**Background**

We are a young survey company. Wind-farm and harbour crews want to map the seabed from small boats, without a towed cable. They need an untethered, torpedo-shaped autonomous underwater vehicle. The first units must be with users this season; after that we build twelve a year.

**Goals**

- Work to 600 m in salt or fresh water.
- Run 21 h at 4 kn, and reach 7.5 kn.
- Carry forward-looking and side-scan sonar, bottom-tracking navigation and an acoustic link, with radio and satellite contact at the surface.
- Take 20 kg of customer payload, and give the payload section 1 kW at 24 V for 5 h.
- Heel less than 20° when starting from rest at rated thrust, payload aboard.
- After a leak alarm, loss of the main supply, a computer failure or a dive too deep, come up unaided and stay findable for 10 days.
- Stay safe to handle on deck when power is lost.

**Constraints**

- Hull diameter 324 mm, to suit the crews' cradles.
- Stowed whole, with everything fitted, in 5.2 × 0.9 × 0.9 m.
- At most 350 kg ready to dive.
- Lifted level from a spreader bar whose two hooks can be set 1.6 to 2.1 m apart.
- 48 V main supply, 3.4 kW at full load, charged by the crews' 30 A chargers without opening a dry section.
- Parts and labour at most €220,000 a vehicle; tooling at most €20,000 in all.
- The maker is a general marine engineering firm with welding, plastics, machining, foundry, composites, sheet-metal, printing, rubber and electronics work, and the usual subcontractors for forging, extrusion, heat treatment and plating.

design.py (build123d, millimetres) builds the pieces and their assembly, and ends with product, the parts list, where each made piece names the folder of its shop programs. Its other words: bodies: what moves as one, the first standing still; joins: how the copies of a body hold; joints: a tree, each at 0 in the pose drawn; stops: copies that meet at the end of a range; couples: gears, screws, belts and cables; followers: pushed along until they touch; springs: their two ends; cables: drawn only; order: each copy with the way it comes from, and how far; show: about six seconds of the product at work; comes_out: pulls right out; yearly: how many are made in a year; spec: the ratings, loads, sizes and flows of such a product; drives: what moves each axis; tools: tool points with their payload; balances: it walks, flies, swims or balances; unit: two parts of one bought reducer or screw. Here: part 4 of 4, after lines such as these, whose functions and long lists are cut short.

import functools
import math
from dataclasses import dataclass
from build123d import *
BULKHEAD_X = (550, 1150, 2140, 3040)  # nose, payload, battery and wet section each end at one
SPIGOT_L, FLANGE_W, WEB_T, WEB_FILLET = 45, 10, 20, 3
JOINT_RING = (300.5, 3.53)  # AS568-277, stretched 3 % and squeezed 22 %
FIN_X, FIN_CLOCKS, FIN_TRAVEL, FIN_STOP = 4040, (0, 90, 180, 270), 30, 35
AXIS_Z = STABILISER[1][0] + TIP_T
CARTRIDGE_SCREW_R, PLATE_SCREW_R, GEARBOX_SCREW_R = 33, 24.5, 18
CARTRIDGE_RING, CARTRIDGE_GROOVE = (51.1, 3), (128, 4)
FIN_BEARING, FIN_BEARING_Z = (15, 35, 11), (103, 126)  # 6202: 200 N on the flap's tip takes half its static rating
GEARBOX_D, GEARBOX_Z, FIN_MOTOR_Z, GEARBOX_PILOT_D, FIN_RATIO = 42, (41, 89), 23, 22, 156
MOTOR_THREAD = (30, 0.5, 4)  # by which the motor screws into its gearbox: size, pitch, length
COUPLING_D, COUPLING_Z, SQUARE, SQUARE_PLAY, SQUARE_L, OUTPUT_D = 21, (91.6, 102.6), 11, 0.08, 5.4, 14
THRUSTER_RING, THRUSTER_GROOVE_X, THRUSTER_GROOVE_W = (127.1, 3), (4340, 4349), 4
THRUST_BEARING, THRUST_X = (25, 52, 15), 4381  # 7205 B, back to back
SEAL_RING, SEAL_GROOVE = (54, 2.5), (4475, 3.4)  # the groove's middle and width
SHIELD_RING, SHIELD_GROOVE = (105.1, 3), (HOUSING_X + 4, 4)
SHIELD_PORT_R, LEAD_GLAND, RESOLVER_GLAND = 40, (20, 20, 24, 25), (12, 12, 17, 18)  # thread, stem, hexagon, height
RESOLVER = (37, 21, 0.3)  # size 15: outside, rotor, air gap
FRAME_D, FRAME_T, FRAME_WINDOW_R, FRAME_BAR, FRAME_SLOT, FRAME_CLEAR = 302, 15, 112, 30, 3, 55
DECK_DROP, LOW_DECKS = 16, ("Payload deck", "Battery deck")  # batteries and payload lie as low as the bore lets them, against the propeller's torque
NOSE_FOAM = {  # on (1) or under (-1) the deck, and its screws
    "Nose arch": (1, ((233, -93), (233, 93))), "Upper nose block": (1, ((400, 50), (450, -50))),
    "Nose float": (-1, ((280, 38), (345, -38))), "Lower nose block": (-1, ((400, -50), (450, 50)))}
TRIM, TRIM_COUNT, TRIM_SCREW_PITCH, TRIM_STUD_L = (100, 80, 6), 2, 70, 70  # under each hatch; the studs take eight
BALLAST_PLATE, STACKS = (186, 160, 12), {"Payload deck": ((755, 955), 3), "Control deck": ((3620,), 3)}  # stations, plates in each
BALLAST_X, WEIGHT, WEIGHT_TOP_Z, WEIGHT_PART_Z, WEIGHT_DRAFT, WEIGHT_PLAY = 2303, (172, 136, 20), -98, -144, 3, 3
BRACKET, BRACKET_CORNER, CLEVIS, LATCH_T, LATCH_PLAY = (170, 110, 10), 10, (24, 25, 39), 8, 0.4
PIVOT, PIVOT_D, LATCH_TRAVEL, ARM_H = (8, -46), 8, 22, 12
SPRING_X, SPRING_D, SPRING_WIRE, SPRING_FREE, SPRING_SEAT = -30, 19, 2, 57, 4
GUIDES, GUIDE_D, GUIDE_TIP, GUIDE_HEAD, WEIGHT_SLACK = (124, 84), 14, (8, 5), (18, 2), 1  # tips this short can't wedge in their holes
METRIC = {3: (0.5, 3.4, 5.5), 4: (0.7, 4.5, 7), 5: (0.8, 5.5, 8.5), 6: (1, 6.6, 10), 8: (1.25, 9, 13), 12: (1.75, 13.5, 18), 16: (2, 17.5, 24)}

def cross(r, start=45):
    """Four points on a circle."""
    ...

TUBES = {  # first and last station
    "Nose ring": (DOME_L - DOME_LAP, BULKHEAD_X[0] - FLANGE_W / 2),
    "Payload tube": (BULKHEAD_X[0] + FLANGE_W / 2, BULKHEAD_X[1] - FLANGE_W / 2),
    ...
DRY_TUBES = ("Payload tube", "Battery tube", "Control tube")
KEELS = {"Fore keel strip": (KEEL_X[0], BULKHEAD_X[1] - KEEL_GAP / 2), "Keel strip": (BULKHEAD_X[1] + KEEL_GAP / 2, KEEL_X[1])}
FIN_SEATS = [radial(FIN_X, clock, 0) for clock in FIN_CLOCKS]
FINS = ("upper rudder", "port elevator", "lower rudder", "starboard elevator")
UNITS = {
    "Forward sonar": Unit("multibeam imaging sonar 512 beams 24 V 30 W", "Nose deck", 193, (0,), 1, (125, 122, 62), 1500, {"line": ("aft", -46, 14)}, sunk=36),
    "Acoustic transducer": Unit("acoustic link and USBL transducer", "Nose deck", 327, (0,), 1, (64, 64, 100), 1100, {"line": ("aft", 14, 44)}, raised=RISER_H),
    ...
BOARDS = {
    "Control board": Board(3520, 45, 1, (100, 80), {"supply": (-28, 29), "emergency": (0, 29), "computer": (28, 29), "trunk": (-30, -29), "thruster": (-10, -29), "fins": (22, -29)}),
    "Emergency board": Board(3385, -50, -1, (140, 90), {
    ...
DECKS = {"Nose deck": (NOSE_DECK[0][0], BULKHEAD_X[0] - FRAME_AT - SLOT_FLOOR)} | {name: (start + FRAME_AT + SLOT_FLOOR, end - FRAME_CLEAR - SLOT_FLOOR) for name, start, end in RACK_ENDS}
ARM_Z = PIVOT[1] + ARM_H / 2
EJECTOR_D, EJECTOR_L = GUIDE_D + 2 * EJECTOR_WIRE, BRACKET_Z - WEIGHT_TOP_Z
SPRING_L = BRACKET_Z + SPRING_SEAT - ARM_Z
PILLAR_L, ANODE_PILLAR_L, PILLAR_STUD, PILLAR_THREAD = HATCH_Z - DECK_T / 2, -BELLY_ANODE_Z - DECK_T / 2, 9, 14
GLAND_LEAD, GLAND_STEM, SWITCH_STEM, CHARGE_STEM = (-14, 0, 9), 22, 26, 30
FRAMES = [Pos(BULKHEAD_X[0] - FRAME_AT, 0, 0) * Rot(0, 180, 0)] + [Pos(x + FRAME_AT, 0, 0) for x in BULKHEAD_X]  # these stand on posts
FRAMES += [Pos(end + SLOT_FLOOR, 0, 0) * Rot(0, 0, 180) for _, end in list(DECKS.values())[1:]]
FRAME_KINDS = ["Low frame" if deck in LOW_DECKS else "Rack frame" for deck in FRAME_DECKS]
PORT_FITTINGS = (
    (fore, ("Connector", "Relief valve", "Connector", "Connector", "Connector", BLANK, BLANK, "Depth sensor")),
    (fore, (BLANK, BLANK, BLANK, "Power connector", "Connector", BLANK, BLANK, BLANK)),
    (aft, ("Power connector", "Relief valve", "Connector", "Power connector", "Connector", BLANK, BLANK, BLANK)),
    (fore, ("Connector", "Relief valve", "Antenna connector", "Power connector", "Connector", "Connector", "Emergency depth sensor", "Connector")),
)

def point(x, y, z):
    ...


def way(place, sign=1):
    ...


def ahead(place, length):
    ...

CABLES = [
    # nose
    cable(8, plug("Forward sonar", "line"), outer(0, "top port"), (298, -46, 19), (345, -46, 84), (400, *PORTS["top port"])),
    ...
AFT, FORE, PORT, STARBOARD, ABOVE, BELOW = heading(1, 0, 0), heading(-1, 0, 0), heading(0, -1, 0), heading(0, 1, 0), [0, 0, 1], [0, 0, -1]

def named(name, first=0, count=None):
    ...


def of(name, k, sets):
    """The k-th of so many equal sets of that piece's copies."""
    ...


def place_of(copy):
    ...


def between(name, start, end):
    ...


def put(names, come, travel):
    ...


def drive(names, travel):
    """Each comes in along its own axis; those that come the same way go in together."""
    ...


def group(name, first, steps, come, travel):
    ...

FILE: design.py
def bulkhead_steps(k):
    x = BULKHEAD_X[k]
    steps = put(f"Clocking pin-{k + 1}", AFT, 75)
    for kind in (*sorted(set(PORT_FITTINGS[k][1])), "Bonding screw"):
        steps += drive(between(kind, x - 20, x + 20), 35)
    for rings_there, come in ((between("Joint O-ring", x - 60, x), FORE), (between("Joint O-ring", x, x + 60), AFT)):
        steps += put(rings_there, come, 35) if rings_there else []
    return steps


def equipment_steps(deck):
    start, end = DECKS[deck]
    steps = [step for copy in between("Buoyancy block", start, end) for step in put(copy, AFT, end - place_of(copy).position.X + 5)]
    steps += drive(between("Transducer riser", start, end), 30)
    steps += [step for name, unit in UNITS.items() if unit.deck == deck for step in drive(named(name), 50 if unit.sunk else 30)]
    steps += drive(between("Unit screw", start, end) + between("Riser screw", start, end), 110)
    if deck == "Nose deck":
        steps += drive(["Anode-1"], 15) + [step for name, (side, _) in NOSE_FOAM.items() for step in put(f"{name}-1", ABOVE if side > 0 else BELOW, 60)]
    if deck == "Battery deck":
        steps += drive(named("Battery module"), 30) + drive(named("Module screw"), 115)
    if deck == "Wet deck":
        steps += drive(named("Trim stud"), 15)
        steps += [step for k, copy in enumerate(named("Buoyancy cheek")) for step in put(copy, PORT if k % 2 else STARBOARD, 60)]
    if deck == "Control deck":
        steps += drive(named("Board spacer"), 10) + drive([f"{name}-1" for name in BOARDS], 20) + drive(named("Board screw"), 20)
    return steps + drive(between("Foam washer", start, end), 80) + drive(between("Foam screw", start, end), 150)


def frame_copy(k):
    return f"{FRAME_KINDS[k]}-{FRAME_KINDS[: k + 1].count(FRAME_KINDS[k])}"


def at_frame(name, k):
    x = FRAMES[k].position.X
    return between(name, x - FRAME_T, x + FRAME_T)


def frame_steps(k):
    """The screws through a frame into the ends of its deck and trim bar."""
    return drive(at_frame("Deck sleeve", k), 20) + drive(at_frame("Deck screw", k) + at_frame("Bar screw", k), 30)


def far_frame_steps(k):
    return put(frame_copy(k + 4), AFT, 10) + frame_steps(k + 4) + drive(at_frame("Leak probe", k + 4), 15) + drive(at_frame("Probe socket", k + 4), 35)


def ballast_steps(start, end):
    plates = [step for copy in between("Ballast plate", start, end) for step in put(copy, PORT, 200)]
    return plates + drive(between("Ballast screw", start, end), 70) + drive(between("Ballast nut", start, end), 12)


def rack_steps(k):
    """Rack k, from the nose, on its posts. One with a trim bar is fitted out on the bench first; batteries and ballast go in once it stands on both its frames."""
    (deck, (start, end)), come = list(DECKS.items())[k], AFT if k else FORE
    bench = put(f"{deck}-1", come, 10)
    if deck in STACKS:
        bench = group(f"{deck.lower()} fitted out", f"{deck}-1", equipment_steps(deck), come, 10) + put(deck.replace("deck", "trim bar-1"), come, 10)
    steps = put(at_frame("Rack post", k), come, 50) + group(deck.lower(), frame_copy(k), bench + frame_steps(k), come, 20)
    steps += drive(at_frame("Frame sleeve", k), 20) + drive(at_frame("Post screw", k), 75) + drive(at_frame("Leak probe", k), 15)
    if deck in STACKS:
        return steps + far_frame_steps(k) + ballast_steps(start, end)
    if deck == "Battery deck":
        return steps + far_frame_steps(k) + equipment_steps(deck)
    return steps + equipment_steps(deck) + (far_frame_steps(k) if k else [])


def section_steps(k):
    """Section k behind the nose, and the joint that closes the one before."""
    name = list(TUBES)[k + 1]
    start, end = TUBES[name]
    steps = group(f"bulkhead {k + 1}", f"Bulkhead-{k + 1}", bulkhead_steps(k), AFT, 70) + drive(of("Joint screw", 2 * k - 1, 8), 25) if k else [{"put": ["Bulkhead-1"]}, *bulkhead_steps(0)]
    collars = put("Isolating collar-1", FORE, 45) + put("Isolating collar-2", AFT, 45)
    tube = put(f"{name}-1", AFT, end - start) if name in DRY_TUBES else group("wet tube", f"{name}-1", collars, AFT, end - start)
    return steps + rack_steps(k + 1) + tube + drive(of("Joint screw", 2 * k, 8), 25)


def fin_copy(part, k):
    return f"Yellow {part}-{k}" if k else f"Red {part}-1"


def cartridge_steps(k):
    out, inward, n = way(FIN_SEATS[k]), way(FIN_SEATS[k], -1), k + 1
    lower, upper = zip(of("Fin bearing inner", k, 4), of("Fin bearing outer", k, 4))
    spindle = put(list(upper), out, 155) + put(f"Encoder ring-{n}", inward, 25) + put(list(lower), inward, 20)
    gearbox = [f"{part}-{n}" for part in ("Fin gearbox", "Gearbox output", "Sun pinion")]
    gearmotor = put([f"Fin stator-{n}", f"Fin rotor-{n}"], inward, 20) + put(f"Gearbox plate-{n}", out, 15) + drive(of("Gearbox screw", k, 4), 25)
    steps = group(f"spindle {n}", f"Fin shaft-{n}", spindle, inward, 180) + drive([f"Stop pin-{n}"], 35) + put(f"Encoder head-{n}", FORE, 20)
    steps += [step for seal in of("Lip seal", k, 4) for step in put(seal, out, 140)] + put(f"Coupling sleeve-{n}", inward, 15)
    steps += group(f"gearmotor {n}", gearbox, gearmotor, inward, 20)
    steps += drive(of("Plate screw", k, 4), 25) + put(f"Cartridge O-ring-{n}", inward, 115)
    return group(f"cartridge {n}", f"Fin cartridge-{n}", steps, out, 135) + drive(of("Cartridge screw", k, 4), 20)


def thruster_steps():
    pair = list(zip(named("Thrust bearing inner"), named("Thrust bearing outer")))
    shaft = put(list(pair[1]), FORE, 200) + put(list(pair[0]), FORE, 185) + put("Bearing nut-1", FORE, 170) + drive(named("Rotor key"), 10)
    steps = put("Thruster stator-1", FORE, 120) + group("shaft", "Propeller shaft-1", shaft, AFT, 280) + put("Thruster rotor-1", FORE, 155)
    shield = put("Resolver stator-1", AFT, 40) + put("Shield O-ring-1", AFT, 15) + drive(["Lead gland-1", "Resolver gland-1", "Oil plug-1", "Leak probe-5"], 30)
    steps += put(["Front bearing inner-1", "Front bearing outer-1"], FORE, 40) + put("Resolver rotor-1", FORE, 25)
    steps += group("end shield", "End shield-1", shield, FORE, 40) + drive(named("Shield screw"), 30)
    steps += group("shaft seal", ["Seal gland-1", "Seal sleeve-1"], put("Gland O-ring-1", FORE, 70), AFT, 190)
    weldment = put(named("Guard strut"), AFT, 30) + put("Guard ring-1", AFT, 50)
    steps += group("guard", "Guard collar-1", weldment, AFT, 105) + drive(named("Guard screw"), 40)  # its screws hold the seal's gland against the oil
    steps += drive([*named("Oil compensator"), "Fill valve-1", *named("Anode", 2)], 55) + put(named("Thruster O-ring"), FORE, 195)
    return group("thruster", "Thruster housing-1", steps, AFT, 230) + drive(named("Thruster screw"), 30)


def tail_steps():
    steps = put("Tail pin-1", FORE, 20) + put(named("Joint O-ring", 10), FORE, 35) + thruster_steps() + [step for k in range(4) for step in cartridge_steps(k)]
    steps = group("tail", "Tail cone-1", steps, AFT, 60) + drive(of("Joint screw", 7, 8), 25)
    steps += drive([fin_copy("flap", k) for k in range(4)], 135) + drive(named("Flap screw"), 20)
    steps += drive([fin_copy("stabiliser", k) for k in range(4)], 20) + drive(named("Stay sleeve"), 205) + drive(named("Stay screw"), 220)
    steps += drive(named("Tip insert"), 10) + drive(named("Tip plate"), 10) + drive(named("Tip screw"), 15)
    steps += drive(named("Propeller key"), 10) + group("propeller", "Hub bush-1", put("Propeller-1", AFT, 55), AFT, 85)
    return steps + put("Propeller washer-1", AFT, 30) + put("Propeller nut-1", AFT, 30)


def wet_fitting_steps():
    hook = group("latch", "Latch-1", drive(["Keeper-1"], 10) + drive(["Keeper screw-1"], 15), AFT, 170)
    cassette = drive(named("Guide post"), 105) + put(named("Ejector spring"), BELOW, 95) + put("Holding magnet-1", BELOW, 95) + drive(["Magnet screw-1"], 20)
    cassette += put("Latch spring-1", BELOW, 95) + group("weight", "Drop weight-1", drive(["Eye bolt-1"], 20) + hook, BELOW, 90)
    cassette += drive(["Latch screw-1"], 90) + drive(["Latch nut-1"], 60)
    steps = group("ballast cassette", "Latch bracket-1", cassette, BELOW, 165) + drive(named("Bracket screw"), 180) + drive(named("Hatch pillar"), 175)
    steps += put("Doppler log-1", BELOW, 165) + drive(named("Log screw"), 170) + drive(named("Anode pillar"), 175) + drive(["Anode-2"], 20)
    steps += [step for copy in named("Trim weight") for step in drive([copy], 165)] + drive(named("Trim nut"), 145)
    steps += group("fore hatch", "Fore hatch-1", drive(["Power switch-1", "Charge socket-1"], 35) + drive(named("Socket nut"), 25), ABOVE, 40)
    steps += group("aft hatch", "Aft hatch-1", drive(["Deck gland-1"], 35) + drive(named("Gland nut"), 25), ABOVE, 40) + drive(named("Hatch screw"), 25)
    mast = put("Antenna-1", ABOVE, 205) + put("Beacon-1", ABOVE, 20) + drive(["Mast plug-1"], 15)
    return steps + group("mast", "Mast-1", mast, ABOVE, 20) + drive(named("Mast screw"), 35)


def band_steps(kind, k, come, travel):
    return group(f"{kind.lower()} band {k}", f"{kind} band-{k}", put(f"{kind} liner-{k}", AFT, 40), come, travel)


def order():
    nose = put("Nose ring-1", FORE, 420) + drive(named("Nose screw"), 25) + drive(named("Dome insert"), 10) + put("Nose dome-1", FORE, 290) + drive(named("Dome screw"), 15)
    steps = section_steps(0) + rack_steps(0)
    steps += section_steps(1) + band_steps("Front", 1, AFT, 930) + band_steps("Front", 2, AFT, 490) + section_steps(2) + section_steps(3)
    steps += put(named("Eye plate"), ABOVE, 50) + [step for k in range(1, 5) for step in band_steps("Rear", k, PORT if k % 2 else STARBOARD, 170)]
    steps += drive(named("Lug pad") + named("Belly pad"), 20) + drive(named("Band bolt") + named("Belly bolt"), 45) + drive(named("Band nut"), 15)
    steps += put([f"{name}-1" for name in KEELS], BELOW, 10)
    return steps + tail_steps() + wet_fitting_steps() + nose  # the nose closes last, after the leak test


# ---------------------------------------------------------------- the product

YELLOW, BLACK, RED, AMBER, TAIL_GREY = "#e3df1b paint", "#121216 paint", "#d3202b paint", "#e8ab1c paint", "#3b3c4a paint"
ALLOY, STAINLESS, PLATE, LAMINATE = "aluminium 7075-T6", "stainless steel 316", "aluminium 6061-T6", "phenolic laminate"
FIN_MOTOR = "flat brushless motor 24 V 40 W 3500 rpm with Hall sensors"
GEARBOX = f"planetary gearbox {GEARBOX_D} mm, three stages, {FIN_RATIO}:1, 15 N m (22 peak), output square {SQUARE}"
MOTOR = "frameless brushless motor 48 V 2 kW 1800 rpm with thermistor, wound to run in oil"
MAGNET = "potted permanent holding magnet 35 x 25, 200 N, released by its 24 V 6 W coil, with self-aligning keeper plate"
LINER, FEED = "ribbed rubber band liner 35 x 3", "two coaxial and 4 pins"
SEAL = "mechanical cartridge face seal 25 mm, carbon on silicon carbide, with an O-ring inside its sleeve"
RESOLVER_UNIT = f"frameless resolver {RESOLVER[0]} mm, 7 V, oil-proof"


def made(name, material, finish, **more):
    return {name: {"folder": name.lower().replace(" ", "_").removeprefix("red_").removeprefix("yellow_"), "material": material, "finish": finish, **more}}


def standard(name, size, finish="stainless steel"):
    return {name: {"bought": size, "material": STAINLESS, "finish": finish}}


def bought(name, what, grams, finish="dark grey paint", **more):
    return {name: {"bought": what, "grams": grams, "finish": finish, **more}}


def thread(d, start, end, male=True, pitch=None):
    return {"male": male, "d": d, "pitch": pitch or METRIC[d][0], "from": list(start), "to": list(end)}


def stem(d, length, pitch=None):
    return [thread(d, (0, 0, 0), (0, 0, -length), pitch=pitch)]


def motor_thread(male, more=0):
    d, pitch, length = MOTOR_THREAD
    return thread(d, (0, 0, GEARBOX_Z[0]), (0, 0, GEARBOX_Z[0] + length + more), male, pitch)


def hexagon_spacer(name, length, grams):
    threads = [*stem(6, PILLAR_STUD), thread(6, (0, 0, length), (0, 0, length - PILLAR_THREAD), False)]
    return bought(name, f"hexagon spacer M6 x {length:g}, male and female", grams, "stainless steel", material=STAINLESS, threads=threads)


def rubber_ring(name, bore, cord):
    return {name: {"bought": f"ORING {bore}x{cord}", "material": "rubber NBR"}}


def fin_body(k):
    parts = ("Fin shaft", "Coupling sleeve", "Gearbox output", "Encoder ring", "Stop pin", "Flap screw", "Fin bearing inner")
    return [fin_copy("flap", k), *(copy for part in parts for copy in of(part, k, 4))]


def fin_joins(k):
    shaft, cartridge = f"Fin shaft-{k + 1}", f"Fin cartridge-{k + 1}"
    joins = [[copy, shaft, "press"] for copy in of("Fin bearing inner", k, 4)]
    joins += [[copy, fin_copy("stabiliser", k), "press"] for copy in of("Tip insert", k, 4)]  # knurled and melted in
    joins += [[copy, cartridge, "press"] for part in ("Fin bearing outer", "Lip seal") for copy in of(part, k, 4)]
    bonded = {"Encoder head": cartridge, "Encoder ring": shaft, "Stop pin": shaft, "Sun pinion": f"Fin rotor-{k + 1}"}  # retaining compound
    return joins + [[f"{part}-{k + 1}", host, "glue"] for part, host in bonded.items()]


def hinge(name, at, axis, **more):
    return {"name": name, "type": "hinge", "on": "hull", "moves": name, "at": point(*at), "axis": axis, **more}


SHAFT_PRESSED = ("Thrust bearing inner", "Front bearing inner", "Thruster rotor", "Rotor key", "Propeller key")
RUDDER, ELEVATOR = FINS[::2], FINS[1::2]


def steer(pair, angle, turns):
    """Opposite fins have opposite axes."""
    return {"move": {pair[0]: angle, pair[1]: -angle, "propeller": 360 * turns}, "seconds": 0.9, "steady": True}


product = {
    "name": "Survey AUV 324",
    "yearly": 12,
    "pieces": {
        **made("Bulkhead", ALLOY, YELLOW, inside="aluminium"),
        **made("Nose dome", "LDPE", "#121216 plastic"),
        **made("Nose ring", "HDPE", "#121216 plastic"),
        **made("Payload tube", ALLOY, YELLOW),

        **made("Battery tube", ALLOY, YELLOW),
        **made("Wet tube", LAMINATE, YELLOW),
        **made("Isolating collar", LAMINATE, YELLOW),
        **made("Control tube", ALLOY, YELLOW),
        **made("Tail cone", "aluminium A356", TAIL_GREY),
        **standard("Clocking pin", "ISO2338 4x55"),
        **standard("Tail pin", "ISO2338 4x35"),
        **rubber_ring("Joint O-ring", *JOINT_RING),
        **standard("Joint screw", "ISO10642 M6x16", YELLOW),
        **standard("Nose screw", "ISO10642 M6x16", BLACK),
        **standard("Dome screw", "ISO10642 M5x12", BLACK),
        **standard("Dome insert", "INSERT M5x5"),
        **standard("Bonding screw", "ISO4762 M6x10"),
        **bought("Connector", "wet-mate bulkhead connector M16x1.5, 12 pins, 300 bar, with its plugs", 90, "black rubber", threads=stem(16, WEB_T, 1.5)),
        **bought("Antenna connector", f"bulkhead connector M16x1.5, {FEED}, 300 bar, with its plugs", 90, "black rubber", threads=stem(16, WEB_T, 1.5)),
        **bought("Power connector", "bulkhead connector M16x1.5, 2 x 60 A (100 A peak), 300 bar, with its plugs", 160, "black rubber", threads=stem(16, WEB_T, 1.5)),
        **bought("Relief valve", "vacuum port and relief valve M16x1.5", 70, "stainless steel", threads=stem(16, WEB_T, 1.5)),
        **bought("Depth sensor", "pressure transducer 100 bar M16x1.5, CAN", 120, "stainless steel", threads=stem(16, WEB_T, 1.5)),
        **bought("Emergency depth sensor", "pressure transducer 100 bar M16x1.5, 4-20 mA", 120, "stainless steel", threads=stem(16, WEB_T, 1.5)),
        **bought("Blanking plug", "aluminium blanking plug M16x1.5 with face seal", 16, "dark grey anodised aluminium", threads=stem(16, 14, 1.5)),
        **made("Keel strip", "PVC", "#d5d31c plastic"),
        **made("Fore keel strip", "PVC", "#d5d31c plastic"),
        **made("Eye plate", STAINLESS, "stainless steel"),
        **made("Front band", STAINLESS, "stainless steel"),
        **made("Rear band", STAINLESS, "stainless steel"),
        **bought("Front liner", f"{LINER}, 1000 long", 110, "black rubber", material="rubber EPDM"),
        **bought("Rear liner", f"{LINER}, 490 long", 55, "black rubber", material="rubber EPDM"),
        **made("Lug pad", STAINLESS, "stainless steel"),
        **made("Belly pad", STAINLESS, "stainless steel"),
        **standard("Band bolt", "ISO4762 M6x40"),
        **standard("Belly bolt", "ISO4762 M6x40"),
        **standard("Band nut", "ISO7040 M6"),
        **made("Rack frame", "HDPE", "white plastic"),
        **made("Low frame", "HDPE", "white plastic"),
        **made("Rack post", PLATE, "aluminium"),
        **standard("Post screw", "ISO4762 M6x65"),
        **bought("Frame sleeve", "flanged compression limiter for M6, 7.5 long", 1.5, "stainless steel", material=STAINLESS),
        **standard("Deck screw", "ISO4762 M5x25"),
        **standard("Bar screw", "ISO4762 M5x25"),
        **bought("Deck sleeve", "flanged compression limiter for M5, 12 long", 2, "stainless steel", material=STAINLESS),
        **made("Nose deck", PLATE, "aluminium"),
        **made("Payload deck", PLATE, "aluminium"),
        **made("Battery deck", PLATE, "aluminium"),
        **made("Wet deck", PLATE, "aluminium"),
        **made("Control deck", PLATE, "aluminium"),
        **bought("Leak probe", "water leak probe M4", 8, "blue plastic", threads=stem(4, 10)),
        **bought("Probe socket", "panel feed-through connector M12x1, 2 pins, keyed, with its plugs", 25, "black plastic", threads=stem(12, FRAME_T, 1)),
        **made("Transducer riser", "HDPE", "black plastic"),
        **standard("Riser screw", "ISO4762 M4x45"),
        **{name: {"bought": unit.bought, "grams": unit.grams, "finish": "dark grey paint"} for name, unit in UNITS.items()},
        **standard("Unit screw", "ISO4762 M4x10"),
        **made("Control board", "FR4", "green"),
        **made("Emergency board", "FR4", "green"),
        **made("Power board", "FR4", "green"),
        **bought("Board spacer", "nylon spacer 3.2 x 6 x 8", 0.2, "white plastic", material="PA6"),
        **standard("Board screw", "ISO4762 M3x16"),
        **bought("Battery module", "lithium-ion module VDA 355, 24 V 100 Ah, with protection and thermistor", 12000, "blue plastic"),
        **standard("Module screw", "ISO4762 M6x110"),
        **made("Trim weight", STAINLESS, "stainless steel"),
        **standard("Trim stud", f"ROD M6x{TRIM_STUD_L}"),
        **standard("Trim nut", "ISO7040 M6"),
        **made("Ballast plate", "mild steel S235", "zinc steel"),
        **standard("Ballast screw", "ISO4762 M6x65"),
        **standard("Ballast nut", "ISO7040 M6"),
        **made("Payload trim bar", "mild steel S235", "zinc steel"),
        **made("Control trim bar", "mild steel S235", "zinc steel"),
        **bought("Anode", "zinc anode 40 x 15 with M6 stud", 135, "zinc", threads=stem(6, 9)),
        **made("Buoyancy block", "foam", "#e9e2c8 plastic"),
        **made("Buoyancy cheek", "foam", "#e9e2c8 plastic"),
        **made("Nose float", "foam", "#e9e2c8 plastic"),
        **made("Nose arch", "foam", "#e9e2c8 plastic"),
        **made("Upper nose block", "foam", "#e9e2c8 plastic"),
        **made("Lower nose block", "foam", "#e9e2c8 plastic"),
        **bought("Foam washer", "washer DIN 9021 6.4 x 18 x 1.6", 2.8, "stainless steel", material=STAINLESS),
        **standard("Foam screw", "ISO4762 M6x70"),
        **hexagon_spacer("Anode pillar", ANODE_PILLAR_L, 100),
        **hexagon_spacer("Hatch pillar", PILLAR_L, 97),
        **made("Fore hatch", "PA12", YELLOW),
        **made("Aft hatch", "PA12", YELLOW),
        **standard("Hatch screw", "ISO10642 M6x16", YELLOW),
        **bought("Doppler log", "Doppler velocity log 1 MHz 24 V 3 W", 2700, "black plastic"),
        **standard("Log screw", "ISO4762 M6x16"),
        **bought("Power switch", "subsea magnetic key switch M24x1.5, two poles, 48 V 1 A, with its plugs", 55, "black plastic", threads=stem(24, SWITCH_STEM, 1.5)),
        **bought("Charge socket", "subsea charge socket M24x1.5, 60 V 30 A, with cap and rear plug", 90, "black plastic", threads=stem(24, CHARGE_STEM, 1.5)),
        **standard("Socket nut", "ISO4035 M24x1.5"),
        **bought("Deck gland", f"right-angle feed-through connector M16x1.5, {FEED}, with its plugs", 40, "black plastic", threads=stem(16, GLAND_STEM, 1.5)),
        **standard("Gland nut", "ISO4035 M16x1.5"),
        **made("Mast", "PA12", RED),
        **bought("Antenna", "combined mesh, 4G, WLAN and satellite antenna", 160, "white plastic"),
        **bought("Beacon", "GNSS antenna with LED strobe 24 V 2 W", 110, "#eef0ee plastic"),
        **bought("Mast plug", f"connector, {FEED}, with 12 mm potting sleeve and its plug", 50, "black rubber"),
        **standard("Mast screw", "ISO4762 M5x25"),
        **made("Drop weight", "cast iron", YELLOW),
        **bought("Eye bolt", "eye bolt DIN 580 M8", 60, "stainless steel", material=STAINLESS, threads=stem(8, 13)),
        **made("Latch bracket", PLATE, "black anodised aluminium"),
        **made("Latch", STAINLESS, "stainless steel"),
        **bought("Latch screw", "shoulder screw ISO 7379 8 x 25, M6", 17, "stainless steel", material=STAINLESS, threads=[thread(6, (0, 0, -CLEVIS[1]), (0, 0, -CLEVIS[1] - 11))]),
        **standard("Latch nut", "ISO7040 M6"),
        **made("Latch spring", "stainless steel 304", "stainless steel"),
        **made("Guide post", STAINLESS, "stainless steel"),
        **made("Ejector spring", "stainless steel 304", "stainless steel"),
        **bought("Holding magnet", MAGNET, 160, "nickel", threads=[thread(5, (0, 0, 0), (0, 0, -8), False)]),
        **standard("Magnet screw", "ISO10642 M5x12"),
        **bought("Keeper", MAGNET, 30, "nickel"),
        **standard("Keeper screw", "ISO10642 M4x12"),
        **standard("Bracket screw", "ISO10642 M6x20"),
        **made("Red stabiliser", "PA12", "#b81e45 paint"),
        **made("Yellow stabiliser", "PA12", AMBER),
        **made("Red flap", "PA12", "#b81e45 paint"),
        **made("Yellow flap", "PA12", AMBER),
        **made("Tip plate", ALLOY, "#39406b paint"),
        **standard("Stay screw", "ISO4762 M6x30", "black"),
        **bought("Stay sleeve", "flanged compression limiter for M6, 18 long", 3, "stainless steel", material=STAINLESS),
        **standard("Tip screw", "ISO10642 M4x12"),
        **standard("Tip insert", "INSERT M4x8"),
        **standard("Flap screw", "ISO10642 M4x16"),
        **made("Fin cartridge", ALLOY, "dark grey anodised aluminium"),
        **made("Fin shaft", STAINLESS, "stainless steel"),
        **made("Coupling sleeve", "alloy steel 42CrMo4", "blackened steel"),
        **made("Gearbox plate", ALLOY, "aluminium"),
        **bought("Fin gearbox", GEARBOX, 310, "steel", threads=[motor_thread(False, 2), *(thread(3, (x, y, GEARBOX_Z[1]), (x, y, GEARBOX_Z[1] - 8), False) for x, y in cross(GEARBOX_SCREW_R, 0))]),
        **bought("Sun pinion", GEARBOX, 15, "steel"),
        **bought("Gearbox output", GEARBOX, 45, "steel"),
        **bought("Fin stator", FIN_MOTOR, 85, "black paint", threads=[motor_thread(True)]),
        **bought("Fin rotor", FIN_MOTOR, 45, "steel"),
        **bought("Encoder head", "absolute magnetic ring encoder 19 mm with side head, 14 bit, 5 V", 1.5, "black plastic"),
        **bought("Encoder ring", "absolute magnetic ring encoder 19 mm with side head, 14 bit, 5 V", 6, "steel"),
        **{"Fin bearing inner": {"bought": "BEARING 6202"}},
        **{"Fin bearing outer": {"bought": "BEARING 6202"}},
        **bought("Lip seal", "rotary lip seal 15 x 24 x 5, PTFE lip in a ribbed FKM case, 100 bar", 3, "black rubber", material="rubber FKM"),
        **rubber_ring("Cartridge O-ring", *CARTRIDGE_RING),
        **bought("Stop pin", "hardened dowel pin ISO 8734 5 x 24", 4, "steel"),
        **standard("Cartridge screw", "ISO10642 M4x16"),
        **standard("Plate screw", "ISO4762 M3x20"),
        **standard("Gearbox screw", "ISO4762 M3x12"),
        **made("Thruster housing", ALLOY, TAIL_GREY),
        **made("End shield", ALLOY, "aluminium"),
        **made("Propeller shaft", STAINLESS, "stainless steel"),
        **made("Propeller", "PA12", BLACK),
        **made("Hub bush", STAINLESS, "stainless steel"),
        **bought("Thruster stator", MOTOR, 3300, "copper"),
        **bought("Thruster rotor", MOTOR, 1500, "steel"),
        **bought("Resolver stator", RESOLVER_UNIT, 75, "aluminium"),
        **bought("Resolver rotor", RESOLVER_UNIT, 30, "steel"),
        **bought("Seal gland", SEAL, 1100, "stainless steel", material=STAINLESS),
        **bought("Seal sleeve", SEAL, 230, "stainless steel", material=STAINLESS),
        **bought("Thrust bearing inner", "angular contact ball bearing 7205 B, 25 x 52 x 15", 45, "steel"),
        **bought("Thrust bearing outer", "angular contact ball bearing 7205 B, 25 x 52 x 15", 85, "steel"),
        **{"Front bearing inner": {"bought": "BEARING 6204"}},
        **{"Front bearing outer": {"bought": "BEARING 6204"}},
        **bought("Rotor key", "parallel key DIN 6885 A 6 x 6 x 40", 11, "steel"),
        **bought("Propeller key", "parallel key DIN 6885 A 6 x 6 x 40", 11, "stainless steel", material=STAINLESS),
        **bought("Bearing nut", "bearing lock nut KMK 5, M25x1.5, with locking insert and set screw", 40, "steel", threads=[thread(25, (0, 0, 0), (0, 0, 9), False, 1.5)]),
        **bought("Propeller washer", "washer DIN 7349 17 x 40 x 6", 48, "stainless steel", material=STAINLESS),
        **standard("Propeller nut", "ISO7040 M16"),
        **rubber_ring("Thruster O-ring", *THRUSTER_RING),
        **rubber_ring("Gland O-ring", *SEAL_RING),
        **rubber_ring("Shield O-ring", *SHIELD_RING),
        **bought("Oil compensator", "rolling diaphragm oil compensator 25 mL, 0.5 bar, M12x1.5, with level rod and relief valve", 130, "dark grey anodised aluminium", threads=stem(12, 9, 1.5)),
        **bought("Fill valve", "self-sealing oil fill coupling M12x1.5 with check valve, face seal and cap", 25, "stainless steel", threads=stem(12, 12, 1.5)),
        **bought("Oil plug", "screw plug DIN 908 M12x1.5 with seal", 15, "stainless steel", threads=stem(12, 12, 1.5)),
        **standard("Thruster screw", "ISO4762 M5x16", "black"),
        **standard("Shield screw", "ISO4762 M5x25"),  # A4-80
        **bought("Lead gland", "pressure gland M20x1.5, 100 bar, for three blocked 6 mm2 cores and a thermistor pair", 85, "stainless steel", threads=stem(*LEAD_GLAND[:2], 1.5)),
        **bought("Resolver gland", "pressure gland M12x1.5, 100 bar, for six blocked cores", 30, "stainless steel", threads=stem(*RESOLVER_GLAND[:2], 1.5)),
        **made("Guard collar", STAINLESS, "stainless steel"),
        **made("Guard strut", STAINLESS, "stainless steel"),
        **made("Guard ring", STAINLESS, "stainless steel"),
        **standard("Guard screw", "ISO4762 M5x35"),
    },
    "bodies": {
        "hull": ["Bulkhead-1"],
        **{fin: fin_body(k) for k, fin in enumerate(FINS)},
        **{f"{fin} motor": [f"Fin rotor-{k + 1}", f"Sun pinion-{k + 1}"] for k, fin in enumerate(FINS)},
        "propeller": [copy for name in ("Propeller shaft", "Propeller", "Hub bush", "Propeller washer", "Propeller nut", "Bearing nut", "Resolver rotor", "Seal sleeve", *SHAFT_PRESSED) for copy in named(name)],
        "latch": ["Latch-1", "Keeper-1", "Keeper screw-1"],
        "weight": ["Drop weight-1", "Eye bolt-1"],
    },
    # Bearing bores, dowels and keys are drawn at their nominal size; their grip is that of k5, m6 and P9
    # The propeller nut clamps the hub's bush and the seal's sleeve against the shaft's collar
    # Every screw without a lock nut goes in with thread locker, those of the hull joints with zinc paste; the flooded joints' spigots are bedded in jointing compound
    "joins": [
        *[[insert, "Nose ring-1", "press"] for insert in named("Dome insert")],  # knurled and melted in
        *[[pin, host, "press"] for pin, host in zip([*named("Clocking pin"), "Tail pin-1"], [*named("Bulkhead"), "Tail cone-1"])],
        *[join for k in range(4) for join in fin_joins(k)],
        *[[copy, "Propeller shaft-1", "press"] for name in SHAFT_PRESSED for copy in named(name)],
        ["Thruster stator-1", "Thruster housing-1", "glue"],
        ["Resolver rotor-1", "Propeller shaft-1", "glue"],
        ["Resolver stator-1", "End shield-1", "glue"],
        *[[strut, part, "weld"] for strut in named("Guard strut") for part in ("Guard collar-1", "Guard ring-1")],  # TIG fillets
        *[[strip, band, "glue"] for kind in ("Front", "Rear") for strip, band in zip(named(f"{kind} liner"), named(f"{kind} band"))],
        ["Fore keel strip-1", "Payload tube-1", "glue"],  # polyurethane
        ["Keel strip-1", "Battery tube-1", "glue"],
        *[[block, "Wet deck-1", "glue"] for block in named("Buoyancy block")],  # epoxy
        *[[collar, "Wet tube-1", "glue"] for collar in named("Isolating collar")],
        ["Propeller-1", "Hub bush-1", "glue"],
        *[[part, "Mast-1", "glue"] for part in ("Antenna-1", "Beacon-1", "Mast plug-1")],  # potted
        *[[post, "Latch bracket-1", "press"] for post in named("Guide post")],
    ],
    "joints": [
        *[hinge(fin, ahead(seat, FIN_BEARING_Z[1]), way(seat), range=[-FIN_TRAVEL, FIN_TRAVEL]) for fin, seat in zip(FINS, FIN_SEATS)],
        *[hinge(f"{fin} motor", ahead(seat, GEARBOX_Z[0]), way(seat)) for fin, seat in zip(FINS, FIN_SEATS)],
        hinge("propeller", (THRUST_X, 0, 0), AFT),
        hinge("latch", (BALLAST_X + PIVOT[0], 0, PIVOT[1]), PORT, range=[0, LATCH_TRAVEL], holds_by=["Keeper-1", "Holding magnet-1"]),  # held without power
        {"name": "weight", "type": "slide", "on": "hull", "moves": "weight", "at": point(BALLAST_X, 0, WEIGHT_TOP_Z), "axis": BELOW, "range": [-WEIGHT_SLACK, 120], "comes_out": True},
    ],
    "followers": [{"joint": "weight", "between": ["Eye bolt-1", "Latch-1"], "toward": 1}],  # it hangs on the latch's toe, and falls when that swings away
    "stops": [
        {"joint": "latch", "at": 0, "between": ["Keeper-1", "Holding magnet-1"]},
        {"joint": "latch", "at": LATCH_TRAVEL, "between": ["Latch-1", "Latch bracket-1"]},
        {"joint": "weight", "at": -WEIGHT_SLACK, "between": ["Drop weight-1", "Guide post-1"]},
    ],
    "couples": [{"follows": f"{fin} motor", "drive": fin, "ratio": FIN_RATIO, "between": [f"Sun pinion-{k + 1}", f"Gearbox output-{k + 1}"], "unit": True} for k, fin in enumerate(FINS)],
    "springs": [
        {"copy": "Latch spring-1", "from": ["latch", point(BALLAST_X + SPRING_X, 0, ARM_Z)], "to": ["hull", point(BALLAST_X + SPRING_X, 0, ARM_Z + SPRING_L)]},
        *[{"copy": copy, "from": ["weight", point(*ahead(place_of(copy), 0))], "to": ["hull", point(*ahead(place_of(copy), EJECTOR_L))]} for copy in named("Ejector spring")],
    ],
    "drives": [
        # 0.11 N m x 156 x 0.72; the drive limits the peak to what the gearbox bears. From rest the propeller's torque builds up over 20 s
        *[{"joint": fin, "by": [f"Fin stator-{k + 1}", f"Fin rotor-{k + 1}"], "rated": 12, "peak": 20, "speed": 60} for k, fin in enumerate(FINS)],
        {"joint": "propeller", "by": ["Thruster stator-1", "Thruster rotor-1"], "rated": 10, "peak": 20, "speed": 6 * 1800},
    ],
    # A payload hangs under its deck, in place of the ballast there
    "tools": [{"on": "Payload deck-1", "at": point(sum(DECKS["Payload deck"]) / 2, 0, -DECK_DROP), "payload_kg": 20}],
    "balances": True,
    "cables": CABLES,
    "order": order(),
    "show": [
        steer(ELEVATOR, 25, 2), steer(ELEVATOR, 0, 4), steer(RUDDER, 30, 6), steer(RUDDER, -30, 8), steer(RUDDER, 0, 10), steer(ELEVATOR, -25, 12),
        {"move": {"latch": LATCH_TRAVEL}, "seconds": 1},
    ],
    # With carbon tube and rigid foam it weighs 311 kg and displaces 312.5, both centred on station 2280. Its centre of mass lies 16.5 mm under that of its buoyancy;
    # with the full payload 14.5, or 10.5 if that stands as high as its deck. Dropping the weight takes 3 off each, and surfacing 2 more. From rest the propeller's
    # rated torque so heels it 11, 13 or 18 degrees, and the least righting moment with the weight aboard, 32 N m, stands over the drive's peak; under way the fins take the heel out
    "spec": {"size": [2 * AXIS_Z, 4600, None], "grams": 300000, "volts": 48, "watts": 3400, "ip": 68, "run_hours": 21},
}
